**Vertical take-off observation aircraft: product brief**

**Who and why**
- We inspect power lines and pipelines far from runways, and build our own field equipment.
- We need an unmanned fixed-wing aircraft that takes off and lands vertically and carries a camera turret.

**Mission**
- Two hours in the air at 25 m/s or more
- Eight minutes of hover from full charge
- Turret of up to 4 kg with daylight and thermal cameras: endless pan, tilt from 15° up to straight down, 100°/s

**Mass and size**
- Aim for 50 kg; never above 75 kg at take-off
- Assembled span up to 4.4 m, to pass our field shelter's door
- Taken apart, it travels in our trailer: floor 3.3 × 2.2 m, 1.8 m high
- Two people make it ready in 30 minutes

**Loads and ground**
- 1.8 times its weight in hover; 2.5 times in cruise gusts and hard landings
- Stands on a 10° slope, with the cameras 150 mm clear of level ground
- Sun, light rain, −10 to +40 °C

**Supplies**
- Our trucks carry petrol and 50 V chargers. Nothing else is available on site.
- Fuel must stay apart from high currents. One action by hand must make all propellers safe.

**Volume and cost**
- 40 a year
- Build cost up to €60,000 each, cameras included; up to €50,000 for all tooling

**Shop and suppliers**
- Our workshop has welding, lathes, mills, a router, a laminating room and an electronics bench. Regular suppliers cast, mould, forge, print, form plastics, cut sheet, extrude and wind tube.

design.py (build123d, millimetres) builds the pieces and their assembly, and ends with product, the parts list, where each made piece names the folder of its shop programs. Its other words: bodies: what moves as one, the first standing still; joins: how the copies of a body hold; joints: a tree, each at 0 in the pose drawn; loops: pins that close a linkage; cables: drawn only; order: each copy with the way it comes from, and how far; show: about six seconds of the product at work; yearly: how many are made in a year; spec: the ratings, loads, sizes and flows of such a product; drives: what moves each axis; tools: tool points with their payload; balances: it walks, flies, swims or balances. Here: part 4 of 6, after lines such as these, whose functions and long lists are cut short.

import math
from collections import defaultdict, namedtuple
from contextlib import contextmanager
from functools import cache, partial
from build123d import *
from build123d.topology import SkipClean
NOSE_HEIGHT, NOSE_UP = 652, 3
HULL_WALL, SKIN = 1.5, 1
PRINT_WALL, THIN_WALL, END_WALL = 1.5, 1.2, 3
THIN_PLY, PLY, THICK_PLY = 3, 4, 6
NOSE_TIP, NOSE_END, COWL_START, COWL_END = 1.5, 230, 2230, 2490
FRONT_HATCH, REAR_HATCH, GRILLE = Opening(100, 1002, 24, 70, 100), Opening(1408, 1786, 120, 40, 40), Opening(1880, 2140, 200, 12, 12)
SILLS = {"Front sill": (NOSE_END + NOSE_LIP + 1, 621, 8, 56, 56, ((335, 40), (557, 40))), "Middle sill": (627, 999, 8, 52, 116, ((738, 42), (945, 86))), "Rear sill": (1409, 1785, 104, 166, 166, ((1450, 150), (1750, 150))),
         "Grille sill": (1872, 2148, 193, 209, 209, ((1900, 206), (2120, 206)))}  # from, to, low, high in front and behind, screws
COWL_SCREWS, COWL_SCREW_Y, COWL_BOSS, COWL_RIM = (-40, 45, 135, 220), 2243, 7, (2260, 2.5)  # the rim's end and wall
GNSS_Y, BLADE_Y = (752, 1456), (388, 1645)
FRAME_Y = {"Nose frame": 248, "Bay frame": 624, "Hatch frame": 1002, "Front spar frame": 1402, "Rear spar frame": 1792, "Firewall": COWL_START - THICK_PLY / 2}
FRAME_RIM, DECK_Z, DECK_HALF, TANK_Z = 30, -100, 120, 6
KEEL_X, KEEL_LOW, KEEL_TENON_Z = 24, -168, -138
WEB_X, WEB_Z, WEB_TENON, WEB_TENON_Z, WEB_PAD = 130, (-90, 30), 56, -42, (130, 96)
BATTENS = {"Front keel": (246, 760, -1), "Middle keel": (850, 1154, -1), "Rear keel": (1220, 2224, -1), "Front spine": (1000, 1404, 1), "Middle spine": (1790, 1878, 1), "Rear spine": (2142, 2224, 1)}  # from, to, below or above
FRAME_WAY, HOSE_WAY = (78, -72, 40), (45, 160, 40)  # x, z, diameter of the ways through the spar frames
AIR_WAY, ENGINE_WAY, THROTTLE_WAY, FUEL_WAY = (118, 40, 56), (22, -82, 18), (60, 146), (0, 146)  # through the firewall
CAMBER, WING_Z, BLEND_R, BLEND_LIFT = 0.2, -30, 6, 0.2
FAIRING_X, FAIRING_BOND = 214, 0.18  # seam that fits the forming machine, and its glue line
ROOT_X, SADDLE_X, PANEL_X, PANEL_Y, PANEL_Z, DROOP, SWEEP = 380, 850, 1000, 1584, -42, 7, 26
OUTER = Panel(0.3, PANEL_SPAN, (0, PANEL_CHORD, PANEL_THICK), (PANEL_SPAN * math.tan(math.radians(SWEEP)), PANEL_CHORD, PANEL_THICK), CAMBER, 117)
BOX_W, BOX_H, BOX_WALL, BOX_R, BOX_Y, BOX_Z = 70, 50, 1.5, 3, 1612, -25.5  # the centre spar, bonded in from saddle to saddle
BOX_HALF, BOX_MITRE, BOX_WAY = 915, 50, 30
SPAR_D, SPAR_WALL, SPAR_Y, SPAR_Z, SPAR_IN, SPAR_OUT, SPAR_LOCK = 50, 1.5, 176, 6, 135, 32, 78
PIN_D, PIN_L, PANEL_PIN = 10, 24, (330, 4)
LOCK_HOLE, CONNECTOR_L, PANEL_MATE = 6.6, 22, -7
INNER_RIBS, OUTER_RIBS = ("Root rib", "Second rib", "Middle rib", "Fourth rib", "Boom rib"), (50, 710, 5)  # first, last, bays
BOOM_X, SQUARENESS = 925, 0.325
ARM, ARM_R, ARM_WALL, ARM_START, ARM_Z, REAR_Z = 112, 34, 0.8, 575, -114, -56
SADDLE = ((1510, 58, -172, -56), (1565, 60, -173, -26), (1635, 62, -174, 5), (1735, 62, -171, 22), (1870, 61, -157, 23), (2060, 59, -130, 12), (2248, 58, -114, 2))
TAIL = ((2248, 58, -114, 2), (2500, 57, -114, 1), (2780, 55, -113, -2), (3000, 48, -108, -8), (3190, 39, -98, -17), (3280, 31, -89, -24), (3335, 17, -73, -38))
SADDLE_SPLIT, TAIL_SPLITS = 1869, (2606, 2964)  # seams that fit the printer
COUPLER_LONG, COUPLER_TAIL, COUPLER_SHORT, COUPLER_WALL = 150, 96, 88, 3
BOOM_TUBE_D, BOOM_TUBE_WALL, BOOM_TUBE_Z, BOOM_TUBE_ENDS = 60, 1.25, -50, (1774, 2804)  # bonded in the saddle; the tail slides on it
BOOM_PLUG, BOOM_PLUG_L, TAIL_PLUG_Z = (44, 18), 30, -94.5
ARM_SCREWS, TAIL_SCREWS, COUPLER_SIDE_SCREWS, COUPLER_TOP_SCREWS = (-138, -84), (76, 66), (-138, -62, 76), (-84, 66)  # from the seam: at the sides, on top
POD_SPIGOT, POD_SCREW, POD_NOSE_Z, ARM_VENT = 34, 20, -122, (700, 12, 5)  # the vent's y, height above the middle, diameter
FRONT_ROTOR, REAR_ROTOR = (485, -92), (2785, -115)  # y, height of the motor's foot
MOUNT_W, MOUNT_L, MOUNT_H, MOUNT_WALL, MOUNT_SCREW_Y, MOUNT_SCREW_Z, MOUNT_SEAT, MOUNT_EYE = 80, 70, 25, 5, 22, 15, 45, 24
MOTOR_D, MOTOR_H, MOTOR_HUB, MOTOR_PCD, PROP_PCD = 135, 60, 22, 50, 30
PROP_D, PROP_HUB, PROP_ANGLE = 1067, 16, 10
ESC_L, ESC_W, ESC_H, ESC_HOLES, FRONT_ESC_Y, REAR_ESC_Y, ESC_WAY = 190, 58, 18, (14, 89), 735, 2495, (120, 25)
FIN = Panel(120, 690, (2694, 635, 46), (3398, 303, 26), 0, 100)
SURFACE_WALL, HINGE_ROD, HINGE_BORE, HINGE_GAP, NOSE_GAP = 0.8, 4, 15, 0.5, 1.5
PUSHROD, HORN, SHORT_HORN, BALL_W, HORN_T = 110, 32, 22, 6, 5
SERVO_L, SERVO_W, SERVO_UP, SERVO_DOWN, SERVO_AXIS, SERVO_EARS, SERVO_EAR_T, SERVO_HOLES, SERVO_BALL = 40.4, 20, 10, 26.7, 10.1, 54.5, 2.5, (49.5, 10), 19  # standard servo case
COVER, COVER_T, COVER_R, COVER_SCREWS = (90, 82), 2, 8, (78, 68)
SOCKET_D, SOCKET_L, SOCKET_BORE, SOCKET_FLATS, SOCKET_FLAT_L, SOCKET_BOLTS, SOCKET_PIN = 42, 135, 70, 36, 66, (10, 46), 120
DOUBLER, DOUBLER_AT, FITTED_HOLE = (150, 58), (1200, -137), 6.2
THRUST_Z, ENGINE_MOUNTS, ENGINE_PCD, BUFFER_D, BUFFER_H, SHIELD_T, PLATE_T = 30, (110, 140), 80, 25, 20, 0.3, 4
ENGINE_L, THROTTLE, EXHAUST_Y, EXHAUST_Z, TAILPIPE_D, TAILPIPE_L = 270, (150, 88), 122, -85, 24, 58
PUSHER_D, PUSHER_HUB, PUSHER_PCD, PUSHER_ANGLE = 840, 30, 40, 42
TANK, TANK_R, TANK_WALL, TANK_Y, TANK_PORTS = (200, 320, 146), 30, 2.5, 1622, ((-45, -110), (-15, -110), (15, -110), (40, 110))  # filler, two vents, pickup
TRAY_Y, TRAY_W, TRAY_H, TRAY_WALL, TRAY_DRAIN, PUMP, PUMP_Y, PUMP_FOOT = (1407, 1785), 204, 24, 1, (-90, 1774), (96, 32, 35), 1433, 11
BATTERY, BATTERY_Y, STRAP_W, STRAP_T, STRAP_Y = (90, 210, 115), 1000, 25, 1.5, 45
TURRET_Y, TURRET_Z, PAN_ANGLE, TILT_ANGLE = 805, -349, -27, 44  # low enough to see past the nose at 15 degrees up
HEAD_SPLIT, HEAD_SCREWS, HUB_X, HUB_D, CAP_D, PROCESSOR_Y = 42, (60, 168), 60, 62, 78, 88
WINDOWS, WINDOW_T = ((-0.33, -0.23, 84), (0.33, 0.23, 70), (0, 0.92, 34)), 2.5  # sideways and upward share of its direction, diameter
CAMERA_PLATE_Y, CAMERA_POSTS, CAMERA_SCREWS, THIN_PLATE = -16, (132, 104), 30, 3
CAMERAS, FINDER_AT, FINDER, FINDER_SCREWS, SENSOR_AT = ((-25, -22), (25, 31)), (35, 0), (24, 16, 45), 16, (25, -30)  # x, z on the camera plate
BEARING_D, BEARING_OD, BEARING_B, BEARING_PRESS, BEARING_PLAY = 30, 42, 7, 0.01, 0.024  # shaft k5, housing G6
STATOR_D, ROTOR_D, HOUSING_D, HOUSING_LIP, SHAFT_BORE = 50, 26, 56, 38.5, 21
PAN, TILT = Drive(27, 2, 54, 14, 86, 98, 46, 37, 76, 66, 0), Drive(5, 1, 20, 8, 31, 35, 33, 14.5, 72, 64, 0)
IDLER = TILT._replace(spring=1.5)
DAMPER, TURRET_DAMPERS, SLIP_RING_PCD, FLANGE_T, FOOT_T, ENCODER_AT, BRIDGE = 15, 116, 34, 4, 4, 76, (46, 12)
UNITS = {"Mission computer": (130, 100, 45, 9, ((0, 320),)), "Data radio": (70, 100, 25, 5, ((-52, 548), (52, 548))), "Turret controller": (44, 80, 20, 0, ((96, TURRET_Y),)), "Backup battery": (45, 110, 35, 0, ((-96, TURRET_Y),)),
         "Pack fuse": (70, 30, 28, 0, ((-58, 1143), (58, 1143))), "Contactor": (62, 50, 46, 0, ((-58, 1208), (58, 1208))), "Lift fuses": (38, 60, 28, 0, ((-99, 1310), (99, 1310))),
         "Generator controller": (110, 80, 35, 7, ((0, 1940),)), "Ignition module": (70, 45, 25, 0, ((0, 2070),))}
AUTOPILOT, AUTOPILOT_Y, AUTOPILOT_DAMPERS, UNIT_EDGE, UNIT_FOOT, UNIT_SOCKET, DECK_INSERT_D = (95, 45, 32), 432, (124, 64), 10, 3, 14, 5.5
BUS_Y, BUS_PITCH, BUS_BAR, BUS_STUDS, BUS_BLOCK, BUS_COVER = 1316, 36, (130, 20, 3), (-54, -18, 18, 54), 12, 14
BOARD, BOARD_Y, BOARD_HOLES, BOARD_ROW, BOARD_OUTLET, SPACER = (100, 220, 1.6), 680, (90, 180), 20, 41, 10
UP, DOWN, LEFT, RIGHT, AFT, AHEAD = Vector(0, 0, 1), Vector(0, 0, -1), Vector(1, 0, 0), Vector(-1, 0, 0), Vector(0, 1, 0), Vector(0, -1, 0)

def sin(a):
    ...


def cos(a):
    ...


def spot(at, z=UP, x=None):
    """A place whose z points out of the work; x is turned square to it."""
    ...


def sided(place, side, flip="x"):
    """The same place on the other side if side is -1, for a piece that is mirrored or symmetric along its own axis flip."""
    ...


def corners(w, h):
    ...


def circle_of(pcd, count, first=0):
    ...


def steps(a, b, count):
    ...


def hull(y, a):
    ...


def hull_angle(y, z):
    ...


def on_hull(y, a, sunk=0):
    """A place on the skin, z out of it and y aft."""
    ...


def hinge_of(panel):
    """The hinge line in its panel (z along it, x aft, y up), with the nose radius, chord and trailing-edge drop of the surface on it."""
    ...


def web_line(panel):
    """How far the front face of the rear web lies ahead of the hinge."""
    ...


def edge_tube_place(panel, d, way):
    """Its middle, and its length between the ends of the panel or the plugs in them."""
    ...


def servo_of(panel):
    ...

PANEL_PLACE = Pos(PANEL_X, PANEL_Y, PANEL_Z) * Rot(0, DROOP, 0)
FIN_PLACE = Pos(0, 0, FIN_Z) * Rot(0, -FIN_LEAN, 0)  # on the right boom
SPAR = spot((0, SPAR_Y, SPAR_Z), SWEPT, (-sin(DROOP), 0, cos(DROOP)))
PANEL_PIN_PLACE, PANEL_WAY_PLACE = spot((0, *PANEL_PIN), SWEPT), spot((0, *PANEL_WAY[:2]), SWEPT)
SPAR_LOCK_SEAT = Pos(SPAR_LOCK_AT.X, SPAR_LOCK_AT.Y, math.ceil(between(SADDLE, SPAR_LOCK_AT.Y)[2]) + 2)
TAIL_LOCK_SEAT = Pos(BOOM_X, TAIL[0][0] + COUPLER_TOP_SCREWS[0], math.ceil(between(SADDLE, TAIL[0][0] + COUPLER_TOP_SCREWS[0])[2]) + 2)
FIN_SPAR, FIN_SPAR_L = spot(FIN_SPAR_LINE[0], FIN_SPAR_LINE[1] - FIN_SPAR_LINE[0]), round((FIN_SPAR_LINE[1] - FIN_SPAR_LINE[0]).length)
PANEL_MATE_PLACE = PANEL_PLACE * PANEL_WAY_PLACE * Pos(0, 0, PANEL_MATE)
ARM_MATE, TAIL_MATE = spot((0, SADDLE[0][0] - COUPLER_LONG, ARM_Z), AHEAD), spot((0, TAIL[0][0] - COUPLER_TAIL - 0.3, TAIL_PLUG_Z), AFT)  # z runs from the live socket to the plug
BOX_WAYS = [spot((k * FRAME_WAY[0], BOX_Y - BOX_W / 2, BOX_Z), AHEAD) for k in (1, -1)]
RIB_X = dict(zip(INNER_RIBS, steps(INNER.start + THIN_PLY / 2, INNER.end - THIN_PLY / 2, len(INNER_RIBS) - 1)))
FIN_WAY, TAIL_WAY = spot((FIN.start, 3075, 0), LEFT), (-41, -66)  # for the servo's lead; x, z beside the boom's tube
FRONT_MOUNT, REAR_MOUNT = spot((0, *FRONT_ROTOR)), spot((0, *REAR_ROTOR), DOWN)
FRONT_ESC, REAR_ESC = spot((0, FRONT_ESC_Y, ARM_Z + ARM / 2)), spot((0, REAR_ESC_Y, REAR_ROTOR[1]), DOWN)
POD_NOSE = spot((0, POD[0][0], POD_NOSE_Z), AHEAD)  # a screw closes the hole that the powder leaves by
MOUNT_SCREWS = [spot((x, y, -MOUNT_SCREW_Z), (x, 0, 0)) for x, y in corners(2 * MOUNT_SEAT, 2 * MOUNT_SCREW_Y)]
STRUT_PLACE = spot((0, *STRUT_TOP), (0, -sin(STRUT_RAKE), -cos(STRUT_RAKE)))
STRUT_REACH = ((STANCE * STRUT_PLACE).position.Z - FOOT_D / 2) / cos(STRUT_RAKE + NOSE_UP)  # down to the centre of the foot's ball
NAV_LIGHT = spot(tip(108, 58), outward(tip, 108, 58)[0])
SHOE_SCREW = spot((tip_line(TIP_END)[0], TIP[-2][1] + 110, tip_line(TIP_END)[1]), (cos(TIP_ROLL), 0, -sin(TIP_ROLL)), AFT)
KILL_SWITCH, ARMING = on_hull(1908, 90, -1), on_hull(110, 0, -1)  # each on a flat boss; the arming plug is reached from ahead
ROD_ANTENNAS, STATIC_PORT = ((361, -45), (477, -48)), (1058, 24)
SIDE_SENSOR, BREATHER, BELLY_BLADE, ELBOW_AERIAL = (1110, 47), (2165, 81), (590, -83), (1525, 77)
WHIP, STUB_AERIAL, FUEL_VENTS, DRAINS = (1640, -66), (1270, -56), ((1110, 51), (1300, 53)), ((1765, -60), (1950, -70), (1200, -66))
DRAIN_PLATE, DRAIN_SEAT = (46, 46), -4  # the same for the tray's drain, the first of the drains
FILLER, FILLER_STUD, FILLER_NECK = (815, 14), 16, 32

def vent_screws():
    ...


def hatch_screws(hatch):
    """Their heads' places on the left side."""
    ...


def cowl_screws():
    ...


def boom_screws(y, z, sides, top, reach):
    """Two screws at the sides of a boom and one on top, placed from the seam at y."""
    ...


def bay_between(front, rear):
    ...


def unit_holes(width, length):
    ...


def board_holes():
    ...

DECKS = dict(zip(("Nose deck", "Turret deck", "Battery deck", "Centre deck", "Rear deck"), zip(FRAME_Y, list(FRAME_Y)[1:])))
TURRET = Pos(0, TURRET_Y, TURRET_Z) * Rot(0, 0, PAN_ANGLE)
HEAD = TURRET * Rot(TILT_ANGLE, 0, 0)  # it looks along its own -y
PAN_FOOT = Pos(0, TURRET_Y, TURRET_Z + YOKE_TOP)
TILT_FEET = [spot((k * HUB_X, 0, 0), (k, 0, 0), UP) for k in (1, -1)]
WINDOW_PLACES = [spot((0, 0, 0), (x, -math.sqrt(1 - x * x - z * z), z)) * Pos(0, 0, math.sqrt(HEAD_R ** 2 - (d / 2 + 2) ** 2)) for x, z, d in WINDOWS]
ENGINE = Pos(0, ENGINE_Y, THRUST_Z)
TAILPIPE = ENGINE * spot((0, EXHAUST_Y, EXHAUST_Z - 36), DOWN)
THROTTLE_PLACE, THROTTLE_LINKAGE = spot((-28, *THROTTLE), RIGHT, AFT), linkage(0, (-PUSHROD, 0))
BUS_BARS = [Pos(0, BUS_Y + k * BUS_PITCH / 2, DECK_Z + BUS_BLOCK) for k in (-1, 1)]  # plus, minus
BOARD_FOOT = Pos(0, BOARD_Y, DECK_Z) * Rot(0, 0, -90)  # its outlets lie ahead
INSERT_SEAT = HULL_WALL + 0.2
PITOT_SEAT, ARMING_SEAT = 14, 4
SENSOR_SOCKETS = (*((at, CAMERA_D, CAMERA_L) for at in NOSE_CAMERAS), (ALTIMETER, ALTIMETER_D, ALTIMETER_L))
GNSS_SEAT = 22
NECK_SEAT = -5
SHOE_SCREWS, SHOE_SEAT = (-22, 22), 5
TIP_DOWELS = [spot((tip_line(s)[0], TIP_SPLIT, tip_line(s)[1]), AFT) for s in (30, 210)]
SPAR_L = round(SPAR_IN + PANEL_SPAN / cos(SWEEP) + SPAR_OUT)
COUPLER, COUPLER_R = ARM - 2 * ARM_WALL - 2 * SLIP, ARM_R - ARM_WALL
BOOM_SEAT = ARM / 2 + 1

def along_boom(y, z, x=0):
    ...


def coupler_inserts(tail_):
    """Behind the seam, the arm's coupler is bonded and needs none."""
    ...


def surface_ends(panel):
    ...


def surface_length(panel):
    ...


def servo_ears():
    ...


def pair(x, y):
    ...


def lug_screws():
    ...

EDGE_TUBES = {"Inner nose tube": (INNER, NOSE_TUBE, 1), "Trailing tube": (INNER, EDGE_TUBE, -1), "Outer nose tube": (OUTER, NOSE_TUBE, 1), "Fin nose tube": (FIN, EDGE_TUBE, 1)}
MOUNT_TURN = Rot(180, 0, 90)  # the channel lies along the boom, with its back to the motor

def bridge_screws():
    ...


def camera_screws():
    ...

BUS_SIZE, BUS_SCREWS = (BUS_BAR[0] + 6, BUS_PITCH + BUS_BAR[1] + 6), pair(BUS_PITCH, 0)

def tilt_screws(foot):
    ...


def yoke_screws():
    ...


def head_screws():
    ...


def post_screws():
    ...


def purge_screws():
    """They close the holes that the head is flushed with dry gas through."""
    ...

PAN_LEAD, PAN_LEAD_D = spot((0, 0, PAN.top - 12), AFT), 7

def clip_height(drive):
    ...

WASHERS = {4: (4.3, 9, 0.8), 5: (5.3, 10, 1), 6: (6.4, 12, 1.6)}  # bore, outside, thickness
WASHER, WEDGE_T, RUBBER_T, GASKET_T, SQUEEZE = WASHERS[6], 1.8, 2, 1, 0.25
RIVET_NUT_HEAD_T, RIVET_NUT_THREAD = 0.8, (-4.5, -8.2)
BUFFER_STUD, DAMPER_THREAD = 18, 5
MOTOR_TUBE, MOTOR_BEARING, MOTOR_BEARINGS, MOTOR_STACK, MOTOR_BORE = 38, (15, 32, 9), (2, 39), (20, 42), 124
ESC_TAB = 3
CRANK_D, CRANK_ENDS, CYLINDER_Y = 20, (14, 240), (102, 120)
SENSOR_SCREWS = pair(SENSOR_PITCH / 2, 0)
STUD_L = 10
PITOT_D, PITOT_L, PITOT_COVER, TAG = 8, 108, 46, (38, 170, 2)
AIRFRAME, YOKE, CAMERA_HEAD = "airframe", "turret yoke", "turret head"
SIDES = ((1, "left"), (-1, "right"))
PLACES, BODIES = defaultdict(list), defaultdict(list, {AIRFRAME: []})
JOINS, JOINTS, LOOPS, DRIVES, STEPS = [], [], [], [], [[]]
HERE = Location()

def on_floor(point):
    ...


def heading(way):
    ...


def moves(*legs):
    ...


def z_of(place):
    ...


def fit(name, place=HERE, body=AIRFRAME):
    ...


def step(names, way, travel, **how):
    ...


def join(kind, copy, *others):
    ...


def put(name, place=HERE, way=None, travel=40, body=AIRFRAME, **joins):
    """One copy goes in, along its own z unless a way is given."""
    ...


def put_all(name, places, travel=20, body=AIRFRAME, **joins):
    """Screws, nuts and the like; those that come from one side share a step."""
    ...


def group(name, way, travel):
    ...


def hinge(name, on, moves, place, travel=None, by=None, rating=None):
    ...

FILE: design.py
def under(place, spots, depth):
    """Places of screws that come up from that far below."""
    return [place * spot((x, y, -depth), DOWN) for x, y in spots]


def over(place, spots, height):
    return [place * Pos(x, y, height) for x, y in spots]


def behind_skin(y, a, nut=0):
    """Where a nut of that radius bears on the hollow side of a shell."""
    at = on_hull(y, a)
    sag = max((at.position - point).dot(z_of(at)) / (at.position - point).length ** 2 for point in (hull(y, a + 3), hull(y, a - 3))) * nut ** 2
    return at * spot((0, 0, -HULL_WALL - sag), DOWN)


def put_stud_nut(at, travel=20):
    put("Rubber washer", at, travel=travel)
    put("Stud nut", at * Pos(0, 0, RUBBER_T - SQUEEZE), travel=travel)


def put_fitting(name, y, a, side=1, lean=None):
    at = on_hull(y, a)
    put(name, sided(spot(at.position, z_of(at), lean) if lean else at, side, "y" if lean else "x"))
    put_stud_nut(sided(behind_skin(y, a), side))


def put_washered(name, washer, thickness, places, travel=20, body=AIRFRAME):
    put_all(washer, places, travel, body)
    put_all(name, [at * Pos(0, 0, thickness) for at in places], travel, body)


def put_sleeved(wall, places):
    put_all("Screw sleeve", places, glue=wall)
    put_all("Boom screw", places)


# ---- servos and their parallelograms
SERVO_RATING, LIFT_RATING, ENGINE_RATING, PAN_RATING, TILT_RATING = (2, 3.2, 400), (10, 20, 18000), (8, 10, 42000), (0.42, 1.2, 120), (0.25, 0.7, 120)  # N m rated and peak, degrees a second


def put_servo(name, at, links, side, throw, way, screw):
    case, output = step([fit("Servo case", sided(at * links.servo, side, "y")), fit("Servo output" if links.horn.length > SHORT_HORN + 1 else "Short servo output", sided(at * links.arm, side), f"{name} servo")], way, 60)
    put_all(screw, [sided(ear, side) for ear in over(at * links.servo, servo_ears(), SERVO_EAR_T)], 12)
    hinge(name, AIRFRAME, f"{name} servo", sided(at * links.servo, side), (-throw, throw), [case, output], SERVO_RATING)


def put_pushrod(name, at, links, side):
    near, far = (sided(at * links.rod * Pos(x, 0), side, "y") for x in (0, PUSHROD))
    step([fit("Pushrod", near, f"{name} rod"), fit("Link ball", near, f"{name} servo"), fit("Link ball", far, name)], z_of(near), 12)
    hinge(f"{name} rod", f"{name} servo", f"{name} rod", near)
    hinge(f"{name} hinge", AIRFRAME, name, sided(at, side))
    LOOPS.append({"between": [f"{name} rod", name], "at": on_floor(far.position), "axis": heading(z_of(far))})


# ---- the fuselage's skeleton, from the firewall forward
def frame_place(name):
    return spot((0, FRAME_Y[name], 0), AHEAD)


def put_deck(name):
    copy = put(name, Pos(0, 0, DECK_Z - PLY / 2))
    front, rear = bay_between(*DECKS[name])
    for unit, (width, length, _, _, spots) in UNITS.items():
        for at in (Pos(x, y, DECK_Z) for x, y in spots if front < y < rear):
            put_all("Deck insert", under(at, unit_holes(width, length), PLY), press=copy)
            put(unit, at)
            put_all("Deck screw", over(at, unit_holes(width, length), UNIT_FOOT), 50)
    join("glue", copy, *(f"{frame_}-1" for frame_ in DECKS[name]))
    return copy


def put_dampers(y, spots):
    put_all("Damper", over(Pos(0, y), spots, DECK_Z))
    put_all("Damper screw", under(Pos(0, y, DECK_Z), spots, PLY))
    return Pos(0, y, DECK_Z + DAMPER + THIN_PLATE / 2)


def put_straps(name, y, z, loads, decks):
    for v, deck_ in zip((-STRAP_Y, STRAP_Y), decks):
        join("tie", step([fit(name, Pos(0, y + v, z))], UP, 0, in_place="tied")[0], *loads, deck_)


def put_drive(drive, fixed, turning, outer, inner):
    """Housing, bearings, shaft and circlip, then the motor or encoder or both. Only the inner rings are pressed."""
    kind, up = "Pan" if drive is PAN else "Tilt", z_of(fixed)
    case = put("Idler housing" if drive.spring else f"{kind} housing", fixed, body=outer)
    if drive.spring:
        put("Wave washer", fixed * Pos(0, 0, drive.bearing - drive.spring), None, drive.top, outer)
    lifts = [Pos(0, 0, drive.bearing + k * BEARING_B) for k in range(drive.rows)]
    rings = [step([fit("Bearing outer ring", fixed * lift, outer), fit("Bearing inner ring", turning * lift, inner)], up, drive.top) for lift in lifts]
    axle = put(f"{kind} shaft", turning, -up, drive.top, inner, press=[pair_[1] for pair_ in rings])
    put("Circlip", turning * Pos(0, 0, clip_height(drive) + 0.05), None, drive.top, inner, snap=axle)
    if not drive.spring:
        join("glue", case, *(pair_[0] for pair_ in rings))
        seat = Pos(0, 0, drive.stator)
        by = [put(f"{kind} stator", fixed * seat, None, drive.top, outer, glue=case), put(f"{kind} rotor", turning * seat, None, drive.top, inner, glue=axle)]
        hinge(kind.lower(), outer, inner, fixed, *((None, by, PAN_RATING) if drive is PAN else ((-20 - TILT_ANGLE, 90 - TILT_ANGLE), by, TILT_RATING)))
    if drive is not TILT:
        seat = Pos(0, 0, ENCODER_AT if drive is PAN else drive.stator)
        put("Encoder ring", turning * seat, body=inner, glue=axle)
        put("Encoder reader", fixed * seat, body=outer, glue=case)
    return axle


UNION, TANK_TOP = along_boom(COWL_START + SHIELD_T, FUEL_WAY[1], FUEL_WAY[0]), Pos(0, TANK_Y, TANK_Z + TRAY_WALL + TANK[2])
PUMP_PLACE, TURRET_TRAY = Pos(0, PUMP_Y, TANK_Z + PUMP_FOOT), Pos(0, TURRET_Y, DECK_Z + DAMPER + THIN_PLATE / 2)


def build_firewall():
    put("Firewall", frame_place("Firewall"))
    put("Heat shield", spot((0, COWL_START + SHIELD_T / 2, 0), AHEAD), AFT, glue="Firewall-1")
    put_all("Firewall grommet", [along_boom(COWL_START + SHIELD_T, z, x) for x, z in (*pair(*ENGINE_WAY[:2]), THROTTLE_WAY)], press="Firewall-1")
    put("Fuel union", UNION)
    put("Stud nut", UNION * spot((0, 0, -SHIELD_T - THICK_PLY), DOWN), travel=30)
    put_all("Engine buffer", [along_boom(COWL_START + SHIELD_T, THRUST_Z + z, x) for x, z in corners(*ENGINE_MOUNTS)], 40)
    fronts = [spot((x, COWL_START - THICK_PLY, THRUST_Z + z), AHEAD) for x, z in corners(*ENGINE_MOUNTS)]
    put_all("Washer", fronts)
    put_all("Lock nut", [at * Pos(0, 0, WASHER[2]) for at in fronts])
    for k, at in enumerate(cowl_screws()):
        with group(f"cowl lug {k + 1}", AFT, 30):
            put("Insert M4", at * Pos(0, 0, -COWL_BOSS), press=put("Cowl lug", at * Pos(0, 0, -COWL_BOSS)))
    put_all("Lug screw", lug_screws())


def build_centre_bay():
    frames = [f"{name}-1" for name in DECKS["Centre deck"]]
    put("Centre deck", Pos(0, 0, DECK_Z - PLY / 2), AHEAD, glue=frames)
    with group("wing box", AHEAD, 40):
        shelf = put("Tank deck", Pos(0, 0, TANK_Z - PLY / 2), glue=frames)
        with group("fuel tray", UP, 40):
            tray = put("Drip tray", Pos(0, 0, TANK_Z), glue=shelf)
            put_all("Insert M4", over(PUMP_PLACE, unit_holes(*PUMP[:2]), 0), press=tray)
            put("Fuel pump", PUMP_PLACE)
            put_all("Pan screw", over(PUMP_PLACE, unit_holes(*PUMP[:2]), UNIT_FOOT), 50)
        tank = put("Fuel tank", TANK_TOP * Pos(0, 0, -TANK[2] / 2))
        for name, ports, travel in (("Filler fitting", TANK_PORTS[:1], 20), ("Tank fitting", TANK_PORTS[1:-1], 20), ("Tank pickup", TANK_PORTS[-1:], TANK[2] + 10)):
            put_all(name, over(TANK_TOP, ports, 0), travel, press=tank)
        put_straps("Tank strap", TANK_Y, TANK_Z, [tank], [shelf, shelf])
        webs = [put("Spar web", spot((side * WEB_X, 0, 0), LEFT, AFT), LEFT * side, glue=[shelf, *frames]) for side, _ in SIDES]
        pads = [put("Web pad", spot((side * (WEB_X + THICK_PLY), BOX_Y, BOX_Z), LEFT, AFT), LEFT * side, glue=web) for (side, _), web in zip(SIDES, webs)]
        put_all("Spar grommet", BOX_WAYS, press=put("Centre spar", HERE, LEFT, BOX_HALF + 2 * WEB_X, glue=[*webs, *pads]))


def build_bus(deck_):
    base = put("Bus block", Pos(0, BUS_Y, DECK_Z), glue=deck_)
    studs = [bar * Pos(x, 0) * Rot(0, 0, turn) for bar, turn in zip(BUS_BARS, (180, 0)) for x in BUS_STUDS]
    put_all("Insert M6", studs, press=base)
    put_all("Bus bar", [bar * Pos(0, 0, BUS_BAR[2] / 2) for bar in BUS_BARS])
    put_all("Ring lug", [at * Pos(0, 0, BUS_BAR[2]) for at in studs])
    put_all("Terminal screw", [at * Pos(0, 0, BUS_BAR[2] + WASHER[2]) for at in studs])
    lid = Pos(0, BUS_Y, DECK_Z + BUS_BLOCK + BUS_COVER)
    put("Bus cover", lid)
    put_all("Cover screw", over(lid, BUS_SCREWS, PRINT_WALL))


def build_battery_bay():
    with group("battery deck", AHEAD, 40):
        deck_ = put_deck("Battery deck")
        with group("bus", UP, 60):
            build_bus(deck_)
        with group("keel", DOWN, 40):
            put("Strut socket", STRUT_PLACE)
            for side, _ in SIDES:
                doubler = put("Keel doubler", spot((side * (SOCKET_FLATS + THIN_PLATE) / 2, *DOUBLER_AT), LEFT, AFT), LEFT * side)
                put("Keel web", spot((side * KEEL_X, 0, 0), LEFT, AFT), LEFT * side, glue=[doubler, deck_, *(f"{name}-1" for name in DECKS["Battery deck"])])
            faces = [STRUT_PLACE * spot((k * (KEEL_X + THICK_PLY / 2), 0, s), (k, 0, 0)) for k in (1, -1) for s in SOCKET_BOLTS]
            put_all("Washer", faces)
            put_all("Socket bolt", [at * Pos(0, 0, WASHER[2]) for at in faces[:2]], 75)
            put_all("Lock nut", [at * Pos(0, 0, WASHER[2]) for at in faces[2:]])


def build_turret_bay():
    with group("turret deck", AHEAD, 40):
        put_deck("Turret deck")
        put("Turret plate", put_dampers(TURRET_Y, corners(TURRET_DAMPERS, TURRET_DAMPERS)))
        put_washered("Damper screw", "Tray washer", WASHERS[4][2], over(TURRET_TRAY, corners(TURRET_DAMPERS, TURRET_DAMPERS), THIN_PLATE / 2))
        put_all("Spacer", over(BOARD_FOOT, board_holes(), 0))
        put_all("Spacer screw", under(BOARD_FOOT, board_holes(), PLY))
        put("Power board", BOARD_FOOT * Pos(0, 0, SPACER))
        put_all("Plate screw", over(BOARD_FOOT, board_holes(), SPACER + BOARD[2]))


def build_nose_bay():
    with group("nose deck", AHEAD, 40):
        put_deck("Nose deck")
        tray = put_dampers(AUTOPILOT_Y, corners(*AUTOPILOT_DAMPERS))
        with group("autopilot", UP, 40):
            put("Autopilot plate", tray)
            put("Autopilot", tray * Pos(0, 0, THIN_PLATE / 2))
            put_all("Damper screw", under(tray, unit_holes(*AUTOPILOT[:2]), THIN_PLATE / 2))
        put_washered("Damper screw", "Tray washer", WASHERS[4][2], over(tray, corners(*AUTOPILOT_DAMPERS), THIN_PLATE / 2))


def build_rear_bay():
    with group("rear deck", AHEAD, 40):
        put_deck("Rear deck")


def frame_ways(name):
    return [spot((x, FRAME_Y[name] - PLY / 2, z), AHEAD) for way in (FRAME_WAY, HOSE_WAY) for x, z in pair(*way[:2])]


def build_skeleton():
    build_firewall()
    for (name, _), build in zip(reversed(DECKS.values()), (build_rear_bay, build_centre_bay, build_battery_bay, build_turret_bay, build_nose_bay)):
        build()
        copy = put(name, frame_place(name))
        if name == "Front spar frame":
            put_all("Frame grommet", frame_ways(name), press=copy)
    for name, (front, rear, face) in BATTENS.items():
        put(name, spot((0, 0, 0), LEFT, AFT), UP * face, glue=[f"{frame_}-1" for frame_, y in FRAME_Y.items() if front < y < rear + THICK_PLY])


# ---- shells, nose and hatches
ANTENNA_LEANS = ((0.3, -0.27, -0.91), (0.14, -0.03, -0.99))
PITOT, CENTRE_SPAR = spot((0, NOSE_TIP, 0), AHEAD), "Centre spar-1"


def build_nose():
    nose = put("Nose")
    put_all("Insert M4", [sided(hatch_screws(FRONT_HATCH)[0] * Pos(0, 0, -INSERT_SEAT), side) for side, _ in SIDES], press=nose)
    put("Pitot", PITOT)
    put_stud_nut(spot((0, PITOT_SEAT, 0), AFT), 12)
    put("Arming plug", ARMING)
    put_stud_nut(ARMING * spot((0, 0, -ARMING_SEAT), DOWN))
    for name, (at, _, depth) in zip(("Nose camera", "Nose camera", "Altimeter"), SENSOR_SOCKETS):
        put(name, at * Pos(0, 0, -depth), travel=depth + 20)
        put_all("Sensor screw", under(at, SENSOR_SCREWS, depth + END_WALL), 12)


def put_fuel_ports(shell):
    """Filler, vents and the tray's drain stand on nylon, and no nut bears on the shell but those of the long plate's screws."""
    at = sided(on_hull(*FILLER), -1)
    put("Filler boss", at, -z_of(at), glue=shell)
    put("Filler gasket", at)
    put("Filler", at * Pos(0, 0, GASKET_T - SQUEEZE))
    put("Filler nut", at * spot((0, 0, NECK_SEAT), DOWN), travel=30)
    for name, at in zip(("Front vent plate", "Rear vent plate"), (sided(on_hull(*at), -1) for at in FUEL_VENTS)):
        put(name, at, glue=shell)
        put("Fuel vent", at * Pos(0, 0, PRINT_WALL))
        put("Stud nut", at * spot((0, 0, NECK_SEAT), DOWN), travel=30)
    for screw in (sided(place, -1) for place in vent_screws()):
        put("Cowl screw", screw * Pos(0, 0, PRINT_WALL - (at.inverse() * screw).position.Z))
        put("Plate nut", screw * spot((0, 0, -HULL_WALL - 0.04), DOWN))
    drain = sided(on_hull(*DRAINS[0]), -1)
    put("Drain plate", drain, glue=shell)
    put("Drain", drain * Pos(0, 0, PRINT_WALL))
    put("Stud nut", drain * spot((0, 0, DRAIN_SEAT), DOWN), travel=20)


def build_shell(side, hand):
    inward = RIGHT * side
    shell = put(f"Shell {hand}", glue=[f"{name}-1" for name in (*FRAME_Y, *BATTENS)])
    with group(f"root fairing {hand}", -inward, 20):
        fairing = put(f"Root fairing {hand}", glue=shell)
        put("Blend rib", sided(spot((ROOT_X - THIN_PLY / 2, 0, WING_Z), LEFT, AFT), side, "z"), inward, 200, glue=[fairing, CENTRE_SPAR])
    put("Fairing rib", sided(spot((FAIRING_X, 0, WING_Z), LEFT, AFT), side, "z"), inward, 240, glue=[fairing, shell, CENTRE_SPAR])
    for name, row in SILLS.items():
        with group(f"{name.lower()} {hand}", inward, 200):
            put_all("Insert M4", [sided(on_hull(y, hull_angle(y, z), INSERT_SEAT), side) for y, z in row[5]], press=put(f"{name} {hand}", glue=shell))
    put(f"Scoop {hand}", HERE, inward, 200, glue=[shell, "Firewall-1"])
    for at, lean in zip(ROD_ANTENNAS, ANTENNA_LEANS):
        put_fitting("Rod antenna", *at, side, lean)
    put_fitting("Static port", *STATIC_PORT, side)
    if side > 0:
        put_fitting("Side sensor", *SIDE_SENSOR)
        put_fitting("Breather", *BREATHER)
        put_fitting("Blade antenna", *BELLY_BLADE)
        with group("nose", inward, 200):
            build_nose()
        join("glue", "Nose-1", "Shell left-1", "Shell right-1")
    else:
        join("glue", shell, "Shell left-1")
        put_fitting("Whip antenna", *WHIP, side, DOWN)
        put_fitting("Stub antenna", *STUB_AERIAL, side, DOWN)
        for at in DRAINS[1:]:
            put_fitting("Drain", *at, side)
        put_fuel_ports(shell)


def build_hatch(k, name, hatch):
    with group(f"{name.lower()} hatch", UP, 220):
        lid, foot = put(f"{name} hatch"), on_hull(GNSS_Y[k], 90)
        with group(f"{name.lower()} satellite antenna", UP, 40):
            put(f"{name} pedestal", foot, glue=lid)
            put("Satellite antenna", foot * Pos(0, 0, GNSS_SEAT))
            put_all("Sensor screw", under(foot, SENSOR_SCREWS, END_WALL - GNSS_SEAT), 30)
        put_fitting("Blade antenna", BLADE_Y[k], 90)
        if hatch is REAR_HATCH:
            put_fitting("Elbow antenna", *ELBOW_AERIAL, 1, AFT)
    put_all("Hatch screw", [sided(at, side) for side, _ in SIDES for at in hatch_screws(hatch)])


def build_grille():
    with group("grille", UP, 60):
        put("Grille")
        put("Kill switch", KILL_SWITCH)
        put_stud_nut(KILL_SWITCH * spot((0, 0, -6), DOWN))
    put_all("Hatch screw", [sided(at, side) for side, _ in SIDES for at in hatch_screws(GRILLE)])


def put_batteries():
    """They go in through the front hatch, and their place on the decks trims the centre of gravity."""
    packs = [step([fit("Battery", Pos(x, BATTERY_Y, DECK_Z))], UP, 0, path=moves(UP * 60, AHEAD * 150, UP * 280))[0] for x, _ in pair(BATTERY[0] / 2 + 1, 0)]
    put_straps("Battery strap", BATTERY_Y, DECK_Z, packs, ["Turret deck-1", "Battery deck-1"])


# ---- engine
def build_engine():
    crank = ENGINE * spot((0, 0, 0), AFT, (cos(PUSHER_ANGLE), 0, sin(PUSHER_ANGLE)))
    throttle = ENGINE * THROTTLE_PLACE
    for side, hand in SIDES:
        put("Air tube", along_boom(0, AIR_WAY[1], side * AIR_WAY[0]), glue=["Firewall-1", f"Scoop {hand}-1"])
    with group("engine", AFT, 100):
        parts = step([fit("Engine", ENGINE), fit("Crankshaft", crank, "pusher"), fit("Throttle lever", throttle * Rot(0, 0, 180), "throttle")], AFT, 0)
        put("Engine plate", ENGINE * spot((0, -PLATE_T / 2, 0), AHEAD))
        put_all("Engine screw", under(ENGINE * along_boom(0, 0), circle_of(ENGINE_PCD, 4, 45), PLATE_T))
        put_servo("throttle", throttle, THROTTLE_LINKAGE, 1, 35, UP, "Sensor screw")
        put_pushrod("throttle", throttle, THROTTLE_LINKAGE, 1)
    for x, z in corners(*ENGINE_MOUNTS):
        step([fit("Lock nut", ENGINE * along_boom(0, z, x))], AFT, 0, path=moves(AFT * BUFFER_STUD, LEFT * 4 * x))
    with group("cowl", AFT, 320):
        put("Cowl liner", HERE, AHEAD, 280, glue=put("Cowl"))
    put_all("Cowl screw", [at * Pos(0, 0, -2.5) for at in cowl_screws()])
    put("Tailpipe", TAILPIPE, travel=TAILPIPE_L + 20)
    put("Pusher propeller", crank * spot((0, 0, ENGINE_L + PUSHER_HUB / 2), DOWN), AFT, body="pusher")
    put("Pusher plate", crank * Pos(0, 0, ENGINE_L + PUSHER_HUB + THIN_PLATE / 2), body="pusher")
    put_washered("Pusher screw", "Pusher washer", WEDGE_T, over(crank, circle_of(PUSHER_PCD, 4, 45), ENGINE_L + PUSHER_HUB + THIN_PLATE), 50, "pusher")
    hinge("pusher", AIRFRAME, "pusher", crank * spot((0, 0, CRANK_ENDS[1]), DOWN), None, parts[:2], ENGINE_RATING)


# ---- wings, booms and fins; drawn for the left side, but the fin for the right
def put_edge_tube(name, at, side, way, ribs):
    return put(name, sided(at * edge_tube_place(*EDGE_TUBES[name])[0], side), way, glue=ribs)


def build_inner_panel(side, hand):
    """It is bonded on the centre spar, which takes all bending and twist; its skins carry their own air load only."""
    at = Pos(0, 0, WING_Z)
    lower = put(f"Inner bottom skin {hand}", at)
    inside = [put_edge_tube(name, at, side, UP, [lower]) for name in ("Inner nose tube", "Trailing tube")]
    ribs = [put(name, sided(spot((x, 0, WING_Z), LEFT, AFT), side, "z"), UP, glue=[lower, CENTRE_SPAR]) for name, x in RIB_X.items()]
    put(f"Inner top skin {hand}", at, UP, 80, glue=[*inside, *ribs, lower])
    join("glue", ribs[0], f"Blend rib-{len(PLACES['Root rib'])}")
    join("glue", ribs[-1], f"Saddle front {hand}-1")


def build_coupler(tail_, side, hand):
    """The socket is on the live side of each joint."""
    line, kind = Pos(side * BOOM_X, 0, 0), "Tail" if tail_ else "Arm"
    at = line * (Pos(0, TAIL[0][0], REAR_Z) if tail_ else Pos(0, SADDLE[0][0], ARM_Z))
    with group(f"{kind.lower()} coupler {hand}", AHEAD, COUPLER_SHORT + 10):
        sleeve = put(f"{kind} coupler", at)
        put_all("Insert M6", [at * insert for insert in coupler_inserts(tail_)], press=sleeve)
        put("Boom plug" if tail_ else "Boom socket", line * (TAIL_MATE if tail_ else ARM_MATE), AHEAD, glue=sleeve)
    return sleeve


def build_saddle(side, hand):
    front = put(f"Saddle front {hand}", glue=CENTRE_SPAR)
    put("Insert M6", sided(SPAR_LOCK_SEAT, side), press=front)
    put("Panel socket", sided(PANEL_MATE_PLACE, side), travel=50, glue=front)
    rear = put(f"Saddle rear {hand}", HERE, AFT, glue=front)
    put("Boom socket", Pos(side * BOOM_X, 0, 0) * TAIL_MATE, travel=COUPLER_TAIL + 40, glue=rear)
    put("Boom tube", along_boom(0, BOOM_TUBE_Z, side * BOOM_X), travel=TAIL[0][0] - BOOM_TUBE_ENDS[0] + 10, glue=[front, rear])
    join("glue", front, build_coupler(False, side, hand))


ESC_SCREWS = corners(*(2 * v for v in ESC_HOLES))


def put_controller(at, screw):
    put("Speed controller", at)
    put_all(screw, over(at, ESC_SCREWS, ESC_TAB))


def build_arm(side, hand):
    line = Pos(side * BOOM_X, 0, 0)
    arm = put("Front arm", line)
    put("Boom grommet", line * FRONT_ESC * Pos(0, ESC_WAY[0]), press=arm)
    put_all("Rivet nut", over(line * FRONT_ESC, ESC_SCREWS, 0), crimp=arm)
    put_controller(line * FRONT_ESC * Pos(0, 0, RIVET_NUT_HEAD_T), "Arm screw")
    with group(f"arm bulkhead {hand}", AFT, COUPLER_LONG + 40):
        put("Boom plug", line * ARM_MATE, travel=50, glue=put("Arm bulkhead", line * ARM_MATE, glue=arm))
    with group(f"pod {hand}", AHEAD, POD_SPIGOT + 10):
        nose = put("Pod", line)
        put_all("Insert M6", [line * at for at in boom_screws(ARM_START, ARM_Z, POD_SCREW, None, COUPLER / 2)], press=nose)
        put("Insert M4", line * POD_NOSE, press=nose)
        put("Hatch screw", line * POD_NOSE)
    put_all("Boom screw", [line * at for at in boom_screws(ARM_START, ARM_Z, POD_SCREW, None, ARM / 2)])
    return nose


def build_rotor(name, mount, side, way, boom_):
    """way: 1 if it turns anticlockwise seen from above."""
    out = z_of(mount)
    turning = spot(mount.position, out, (side * sin(PROP_ANGLE), cos(PROP_ANGLE), 0))
    with group(f"{name} motor", out, 60):
        fixed = [fit("Lift motor stator", mount), fit("Lift motor base", mount), *(fit("Lift motor bearing", mount * Pos(0, 0, z)) for z in MOTOR_BEARINGS)]
        parts = step([*fixed, fit("Lift motor shaft", turning, name), fit("Lift motor bell", turning, name)], out, 0)
        put("Motor mount", mount * MOUNT_TURN)
        put_all("Motor screw", under(mount, circle_of(MOTOR_PCD, 4, 45), MOUNT_WALL), 30)
    put_all("Mount sleeve", [mount * at for at in MOUNT_SCREWS], 35, glue=boom_)
    put_washered("Motor screw", "Mount washer", WASHERS[5][2], [mount * at for at in MOUNT_SCREWS], 35)
    hub = MOTOR_H + MOTOR_HUB + PROP_HUB
    put("Propeller CCW" if way > 0 else "Propeller CW", turning * spot((0, 0, hub - PROP_HUB / 2), (0, 0, out.Z)), out, body=name)
    put("Rotor plate", turning * Pos(0, 0, hub + THIN_PLATE / 2), body=name)
    put_washered("Rotor screw", "Rotor washer", WEDGE_T, over(turning, circle_of(PROP_PCD, 4, 45), hub + THIN_PLATE), 35, name)
    hinge(name, AIRFRAME, name, spot((mount * Pos(0, 0, MOTOR_H / 2)).position), None, [parts[0], parts[-1]], LIFT_RATING)


def close_panel(panel, at, side, name, throw, skins, frame_, web, surface, horn_, blocks, inside):
    """Skins and rear web round what is inside, then the control surface, its servo and the pushrod."""
    line, links, up = at * hinge_of(panel).place, servo_of(panel), z_of(sided(at, side))
    with group(f"{name} lower skin", -up, 60):
        lower = put(skins[0], sided(at, side), glue=inside)
        put(frame_, sided(at, side), glue=lower)
    back = put(web, sided(line * spot((PLY / 2 - web_line(panel), 0, 0), RIGHT, UP), side, "z"), up, 60, glue=lower)
    put(skins[1], sided(at, side), travel=60, glue=[*inside, back, lower])
    with group(name, AFT, 160):
        kind, outward_, middle = horn_.split()[0], z_of(sided(line, side)), sided(line * Pos(0, 0, sum(surface_ends(panel)) / 2), side, "z")
        flap = put(surface, middle, body=name)
        put(f"{kind} hinge", middle, -Plane(middle).x_dir, glue=back)
        put(f"{kind} hinge rod", middle, outward_, surface_length(panel) + 2 * HINGE_BORE, name, glue=flap)
        lever_ = line * Pos(0, 0, links.rod.position.Z - (BALL_W + HORN_T) / 2)
        with group(f"{name} horn", -up, 30):
            put("Insert M3", sided(lever_ * Pos(links.horn + UP * HORN_T / 2), side), body=name, press=put(horn_, sided(lever_, side, "z"), body=name, glue=flap))
        for way, (block_, flip) in zip((-1, 1), blocks):
            put(block_, sided(at, side, flip), outward_ * way, glue=back)
    bay = sided(line * links.bay, side)
    with group(f"{name} servo", z_of(bay), 50):
        put("Servo cover" if side > 0 else "Servo cover mirrored", bay)
        put_servo(name, line, links, side, throw, -z_of(bay), "Servo screw")
    put_all("Cover screw", over(bay, corners(*COVER_SCREWS), 0), 12)
    put_pushrod(name, line, links, side)


def build_tail(side, hand):
    line, fin = Pos(side * BOOM_X, 0, 0), Pos(-BOOM_X, 0, 0) * FIN_PLACE
    front = put(f"Tail front {hand}", line)
    middle = put(f"Tail middle {hand}", line, AFT, glue=front)
    rear = put(f"Tail rear {hand}", line, AFT, glue=middle)
    axis = sided(fin * FIN_SPAR, -side)
    spar = put("Fin spar", axis, travel=200, glue=middle)
    ribs = [put(name, sided(fin, -side, "z"), z_of(axis), travel, glue=spar) for name, travel in (("Fin rib", 480), ("Fin cap", 40))]
    nose = put_edge_tube("Fin nose tube", fin, -side, AHEAD, ribs[:1])
    close_panel(FIN, fin, -side, f"{hand} ruddervator", 25, (f"Fin inner skin {hand}", f"Fin outer skin {hand}"), f"Fin servo frame {hand}", "Fin web", "Ruddervator", "Rudder horn",
                (("Rudder root block", "z"), ("Rudder tip block", "z")), [middle, rear, nose, *ribs])
    put("Boom grommet", line * REAR_ESC * Pos(0, ESC_WAY[0], REAR_ROTOR[1] - TAIL[0][2]), press=front)
    put_controller(line * REAR_ESC, "Controller screw")
    build_coupler(True, side, hand)
    put_sleeved(front, [line * at for at in boom_screws(TAIL[0][0], REAR_Z, *TAIL_SCREWS, BOOM_SEAT)])

def build_outer_panel(side, hand):
    here, axis = sided(PANEL_PLACE, side), sided(PANEL_PLACE * SPAR, side, "y")
    spar = put("Outer spar", axis)
    ribs = [put(f"Panel rib {hand}", here, -z_of(axis), SPAR_IN + 30, glue=spar)]
    put("Wing pin", sided(PANEL_PLACE * PANEL_PIN_PLACE * Pos(0, 0, 10 - PIN_L), side), -z_of(axis), glue=ribs[0])
    put("Panel plug", sided(PANEL_MATE_PLACE, side), -z_of(axis), glue=ribs[0])
    ribs += [put("Outer rib", sided(PANEL_PLACE * hinge_of(OUTER).place * Pos(0, 0, s), side, "z"), z_of(axis), SPAR_L - s, glue=spar) for s in steps(*OUTER_RIBS)]
    ribs.append(put_edge_tube("Outer nose tube", PANEL_PLACE, side, AHEAD, ribs[1:]))
    with group(f"wingtip {hand}", z_of(axis), 100):
        front = put(f"Tip front {hand}", glue=spar)
        dowels = put_all("Tip dowel", [sided(at * Pos(0, 0, -10), side) for at in TIP_DOWELS], glue=front)
        put(f"Tip rear {hand}", HERE, AFT, glue=[front, *dowels])
        put("Navigation light", sided(NAV_LIGHT * Pos(0, 0, -4), side), glue=front)
        put(f"Shoe {hand}", HERE, z_of(sided(SHOE_SCREW, side)))
        put_all("Shoe screw", [sided(SHOE_SCREW * Pos(x, 0, SHOE_SEAT), side) for x in SHOE_SCREWS], 60)
    close_panel(OUTER, PANEL_PLACE, side, f"{hand} aileron", 20, (f"Outer bottom skin {hand}", f"Outer top skin {hand}"), f"Wing servo frame {hand}", "Wing web", "Aileron", "Aileron horn",
                ((f"Aileron root block {hand}", "x"), (f"Aileron tip block {hand}", "x")), [*ribs, front])


def build_side(side, hand):
    line = Pos(side * BOOM_X, 0, 0)
    with group(f"inner panel {hand}", LEFT * side, 620):
        build_inner_panel(side, hand)
    with group(f"saddle {hand}", LEFT * side, 130):
        build_saddle(side, hand)
    with group(f"arm {hand}", AHEAD, COUPLER_LONG + 30):
        nose = build_arm(side, hand)
    put_all("Boom screw", [line * at for at in boom_screws(SADDLE[0][0], ARM_Z, *ARM_SCREWS, ARM / 2)])
    with group(f"tail {hand}", AFT, BOOM_TUBE_ENDS[1] - TAIL[0][0] + COUPLER_TAIL + 30):
        build_tail(side, hand)
    put_sleeved(f"Saddle rear {hand}-1", [line * at for at in boom_screws(TAIL[0][0], REAR_Z, COUPLER_SIDE_SCREWS[1], None, BOOM_SEAT)])
    put("Tail lock", sided(TAIL_LOCK_SEAT, side))
    with group(f"outer panel {hand}", z_of(sided(PANEL_PLACE * SPAR, side)), SPAR_IN + 20):
        build_outer_panel(side, hand)
    put("Spar lock", sided(SPAR_LOCK_SEAT, side), travel=90)
    build_rotor(f"front {hand} rotor", line * FRONT_MOUNT, side, -side, nose)
    build_rotor(f"rear {hand} rotor", line * REAR_MOUNT, side, side, f"Tail middle {hand}-1")


# ---- strut and turret
def build_strut():
    with group("strut", z_of(STRUT_PLACE), SOCKET_BORE + 10):
        put("Foot", STRUT_PLACE * Pos(0, 0, STRUT_REACH), press=put("Strut", STRUT_PLACE * Pos(0, 0, SOCKET_L - SOCKET_BORE)))
    for name, k in (("Strut screw", 1), ("Strut nut", -1)):
        put(name, STRUT_PLACE * spot((k * SOCKET_D / 2, 0, SOCKET_PIN), (k, 0, 0)), travel=60)


def build_head():
    shell, back = put("Head shell", HEAD, body=CAMERA_HEAD), Plane(HEAD).y_dir
    for name, at in zip(("Thermal window", "Daylight window", "Sight window"), WINDOW_PLACES):
        put(name, HEAD * at, body=CAMERA_HEAD, glue=shell)
    seat = HEAD * WINDOW_PLACES[2] * Pos(0, 0, -WINDOW_T - 3)
    join("glue", shell, *step([fit("Desiccant", seat, CAMERA_HEAD)], back, 0, path=moves(z_of(seat) * -40, back * 150)))
    put_all("Cover screw", [HEAD * at for at in purge_screws()], body=CAMERA_HEAD)
    face = HEAD * spot((0, CAMERA_PLATE_Y, 0), AHEAD)
    with group("cameras", back, 150):
        tray = put("Camera plate", face * Pos(0, 0, -THIN_PLATE / 2), body=CAMERA_HEAD)
        for name, at in zip(("Thermal camera", "Daylight camera", "Rangefinder"), (*CAMERAS, FINDER_AT)):
            put(name, face * Pos(*at), travel=70, body=CAMERA_HEAD)
        put_all("Sensor screw", under(face, camera_screws(), THIN_PLATE), body=CAMERA_HEAD)
        put("Inertial sensor", face * spot((*SENSOR_AT, -THIN_PLATE), DOWN), body=CAMERA_HEAD, glue=tray)
    put_all("Post screw", [HEAD * at for at in post_screws()], 70, CAMERA_HEAD)
    with group("head cover", back, 40):
        cover = put("Head cover", HEAD, body=CAMERA_HEAD)
        put("Video processor", HEAD * spot((0, PROCESSOR_Y, 0), AHEAD), travel=70, body=CAMERA_HEAD, glue=cover)
    put_all("Head screw", [HEAD * at for at in head_screws()], 40, CAMERA_HEAD)


def build_turret():
    """It is built and aligned on the bench, with its pan drive and slip ring."""
    turning, top = PAN_FOOT * Rot(0, 0, PAN_ANGLE), Pos(0, 0, PAN.top + THIN_PLATE)
    axle = put_drive(PAN, PAN_FOOT, turning, AIRFRAME, YOKE)
    put("Lead grommet", PAN_FOOT * PAN_LEAD * Pos(0, 0, HOUSING_D / 2), press="Pan housing-1")
    put("Slip ring bridge", TURRET_TRAY)
    join("glue", step([fit("Slip ring case", PAN_FOOT * top), fit("Slip ring rotor", turning * top, YOKE)], UP, 40)[1], axle)
    put_all("Sensor screw", over(PAN_FOOT * top, bridge_screws(), 0))
    put_all("Plate screw", over(PAN_FOOT * top, circle_of(SLIP_RING_PCD, 3), THIN_PLATE))
    put("Yoke", TURRET, DOWN, body=YOKE)
    put_all("Yoke screw", [TURRET * at for at in yoke_screws()], 80, YOKE)
    with group("head", DOWN, 230):
        build_head()
    for k, foot in enumerate(TILT_FEET):
        with group(("tilt drive", "tilt encoder")[k], z_of(TURRET * foot), 60):
            put_drive((TILT, IDLER)[k], TURRET * foot, HEAD * foot, YOKE, CAMERA_HEAD)
        put_all("Hub screw", over(HEAD * foot, circle_of(TILT.foot_pcd, 3), FOOT_T), 60, CAMERA_HEAD)
        put("Yoke cap", TURRET * Rot(0, 0, 180 * k), z_of(TURRET * foot), body=YOKE)
        put_all("Head screw", [TURRET * at for at in tilt_screws(foot)], 30, YOKE)


def build_aircraft():
    build_skeleton()
    for side, hand in SIDES:
        with group(f"shell {hand}", LEFT * side, BOX_HALF + 220):
            build_shell(side, hand)
    build_engine()
    for side, hand in SIDES:
        build_side(side, hand)
    build_strut()
    with group("turret", DOWN, 180):
        build_turret()
    put_all("Pan screw", over(TURRET_TRAY, circle_of(PAN.flange_pcd, 4, 45), THIN_PLATE / 2), 40)
    put_batteries()
    build_grille()
    build_hatch(0, "Front", FRONT_HATCH)
    build_hatch(1, "Rear", REAR_HATCH)
    cover = step([fit("Pitot cover", PITOT), fit("Tag", Pos((PITOT * Pos(0, -9, PITOT_L + 4)).position) * Rot(NOSE_UP, 0, 0) * Rot(0, 0, 56))], AHEAD, 80)
    join("press", cover[0], "Pitot-1")  # it grips by its stretch, and is pulled off by hand before flight


build_aircraft()


# ======================================================================== cables and hoses, but for the motor leads
RED, BLACK, SIGNAL, HOSE = "red rubber", "black rubber", "grey rubber", "yellow rubber"


def run(d, *points, body=AIRFRAME):
    """Straight legs through the points, with a bend of a little over three diameters at each corner."""
    points = [Vector(p) for p in points]
    legs = [b - a for a, b in zip(points, points[1:])]
    through = [(points[0], legs[0])]
    for corner, before, after in zip(points[1:], legs, legs[1:]):
        reach = min(max(3.6 * d * math.tan(math.radians(before.get_angle(after) / 2)), 2 * d), 0.49 * before.length * (1 + (before is legs[0])), 0.49 * after.length * (1 + (after is legs[-1])))
        through += [(corner - before.normalized() * reach, before), (corner + after.normalized() * reach, after)]
    return [[body, on_floor(point), heading(way)] for point, way in (*through, (points[-1], legs[-1]))]


def cable(d, finish, *points, side=1, body=AIRFRAME):
    return {"d": d, "finish": finish, "through": run(d, *((side * p.X, p.Y, p.Z) for p in map(Vector, points)), body=body)}


def within(place, *points):
    return [(place * Pos(p)).position for p in points]


def stud_end(y, a, reach=30, length=STUD_L):
    return within(on_hull(y, a), (0, 0, -length), (0, 0, -reach))


def flip(points):
    return [(-p[0], p[1], p[2]) for p in map(tuple, points)]


def onto_autopilot(x, v=0, high=34):
    return [(x, AUTOPILOT_Y + v, high), (x, AUTOPILOT_Y + v, DECK_Z + DAMPER + THIN_PLATE + AUTOPILOT[2])]


def through_frame(u, v, name="Front spar frame", way=FRAME_WAY, reach=12):
    """Going aft through the left way of a spar frame, u and v off its middle."""
    return [(way[0] + u, FRAME_Y[name] + k * reach, way[1] + v) for k in (-1, 1)]


def along_side(u, v, front):
    """Going aft beside the batteries and over the fuses, to the way in the front spar frame."""
    return [(112 + u, front, -46 + v), (112 + u, 1320, -46 + v), *through_frame(u, v + 8, reach=20)]


def under_tank(u, v):
    return [*through_frame(u, v), *through_frame(u, v, "Rear spar frame", reach=20)]


def on_board(row, way=1, high=-44):
    """Up from a plug in that row: an outlet at the board's front edge, or an inlet at its rear edge."""
    return [(row * BOARD_ROW, BOARD_Y - way * BOARD_OUTLET, z) for z in (DECK_Z + SPACER + BOARD[2] + 8, high)]


LIFT_LEAD, SIGNAL_LEAD, PACK_LEAD, TAP_LEAD, DROP_X = 6.5, 4, 8, 3.5, 960


def in_spar(u, v, low):
    """Into the centre spar, along it, and down in the saddle's nose."""
    x, y, z = FRAME_WAY[0] + u, BOX_Y + 6 - u, BOX_Z + v
    return [(x, BOX_Y - 90, z), (x, y, z), (DROP_X + v, y, z), (DROP_X + v, y, low + abs(u))]


def to_arm(u, v):
    """Two runs: up to the socket, and on from its plug to the speed controller."""
    x, z, way, top = BOOM_X + v, ARM_Z + abs(u) - 4, FRONT_ESC_Y + ESC_WAY[0] + abs(u) - 5, ARM_Z + ARM / 2 + 8 + abs(u)
    mate = lambda k, reach: (x, ARM_MATE.position.Y + k * (BOOM_PLUG_L + reach), z)
    return [*in_spar(u, v, ARM_Z - 4), (DROP_X + v, 1560, z), mate(1, 50), mate(1, 0)], [mate(-1, 0), (x, way + 26, z), (x, way - 3, top), (x, FRONT_ESC_Y + ESC_L / 2 - 13, top)]


def to_tail(u, v):
    x, z, way, low = BOOM_X + v, TAIL_PLUG_Z + abs(u) - 4, REAR_ESC_Y - ESC_WAY[0] + abs(u) - 5, REAR_ROTOR[1] - 16 + abs(u)
    mate = lambda k, reach: (x, TAIL_MATE.position.Y + k * (BOOM_PLUG_L + reach), z)
    return ([*in_spar(u, v, -124), (DROP_X + v, 1700, abs(u) - 124), (x, SADDLE_SPLIT - 40, abs(u) - 124), (x, SADDLE_SPLIT + 40, abs(u) - 124), mate(-1, 50), mate(-1, 0)],
            [mate(1, 0), (x, way - 11, z), (x, way + 7, low), (x, REAR_ESC_Y - ESC_L / 2 + 13, low)])


def wing_cables(side):
    fuses, minus = UNITS["Lift fuses"][4][1], BUS_BARS[1].position + (BUS_STUDS[-1], 26, BUS_BAR[2] + 4.5)
    starts = {RED: lambda u: [(fuses[0] + u, fuses[1] + y, DECK_Z + UNIT_SOCKET) for y in (35, 46)], BLACK: lambda u: [minus + (u, y, 0) for y in (0, 8)]}
    runs = []
    for u, way in ((3.4, to_arm), (-3.4, to_tail)):
        for finish, v, across in ((RED, -3.4, 7), (BLACK, 3.4, -7)):
            live, beyond = way(u, v)
            runs += [(LIFT_LEAD, finish, *starts[finish](u), *through_frame(u + across, -7), *live), (LIFT_LEAD, finish, *beyond)]
    pilot = lambda k: [*onto_autopilot(32 + 5 * k, 10, -24 - 4 * k)[::-1], *along_side(4.5 - 4.5 * k, 0, 560)]
    for k, (live, beyond) in ((0, to_arm(8.3, 0)), (2, to_tail(-8.3, 0))):
        runs += [(SIGNAL_LEAD, SIGNAL, *pilot(k), *live), (2.5, SIGNAL, *beyond)]
    panel = within(PANEL_MATE_PLACE, (0, 0, -CONNECTOR_L - 14), (0, 0, -CONNECTOR_L))
    runs += [(SIGNAL_LEAD, SIGNAL, *pilot(1), *in_spar(0, 8.3, -96), (panel[0].X + 2, panel[0].Y, -96), *panel)]
    in_panel = lambda v, end: within(PANEL_MATE_PLACE, (0, v, CONNECTOR_L), (0, v, end))
    aileron, rudder = PANEL_PLACE * hinge_of(OUTER).place * servo_of(OUTER).servo, sided(Pos(-BOOM_X, 0, 0) * FIN_PLACE * hinge_of(FIN).place * servo_of(FIN).servo, -1, "y")
    fin, beside = sided(Pos(-BOOM_X, 0, 0) * FIN_PLACE * FIN_WAY, -1), (BOOM_X - TAIL_WAY[0], TAIL_WAY[1])
    to_fin = [(BOOM_X + x, y, z) for x, y, z in ((13, TAIL_MATE.position.Y + BOOM_PLUG_L, TAIL_PLUG_Z), (13, 2420, TAIL_PLUG_Z), (26, 2570, -82), (26, 2650, -82))] + [(beside[0], REAR_ROTOR[0] + k * 50, beside[1]) for k in (-1, 1)]
    runs += [(3, SIGNAL, *to_fin, (BOOM_X, TAIL_SPLITS[1] + 30, REAR_Z), *within(fin, (0, 0, -FIN.start - 15), (0, 0, 50)), *within(rudder, (-55, 0, -22), (SERVO_AXIS - SERVO_L, 0, -22))),
             (3, SIGNAL, *in_panel(2, 236), *within(aileron, (-12, 6, -40), (-12, 6, -SERVO_DOWN))),
             (2.5, SIGNAL, *in_panel(-2, 932), *within(NAV_LIGHT, (0, 0, -28), (0, 0, -9)))]
    front, rear, leads = FRONT_ROTOR[0], REAR_ROTOR[0], ((5, BLACK, -5.2), (5, BLACK, 0), (5, BLACK, 5.2), (2, SIGNAL, 10))  # three phases and the Hall sensor
    runs += [(d, finish, *((BOOM_X + x, y, z) for y, z in ((FRONT_ESC_Y - ESC_L / 2 + 13, -49), (front + 76, -49), (front + 76, FRONT_ROTOR[1] + 2.5), (front + 43, FRONT_ROTOR[1] + 2.5)))) for d, finish, x in leads]
    runs += [(d, finish, (BOOM_X + x, REAR_ESC_Y + ESC_L / 2 - 13, REAR_ROTOR[1] - 9), (BOOM_X + x, rear - 110, REAR_ROTOR[1] - 3.5), (BOOM_X + x, rear - 43, REAR_ROTOR[1] - 3.5)) for d, finish, x in leads]
    return [cable(*row, side=side) for row in runs]
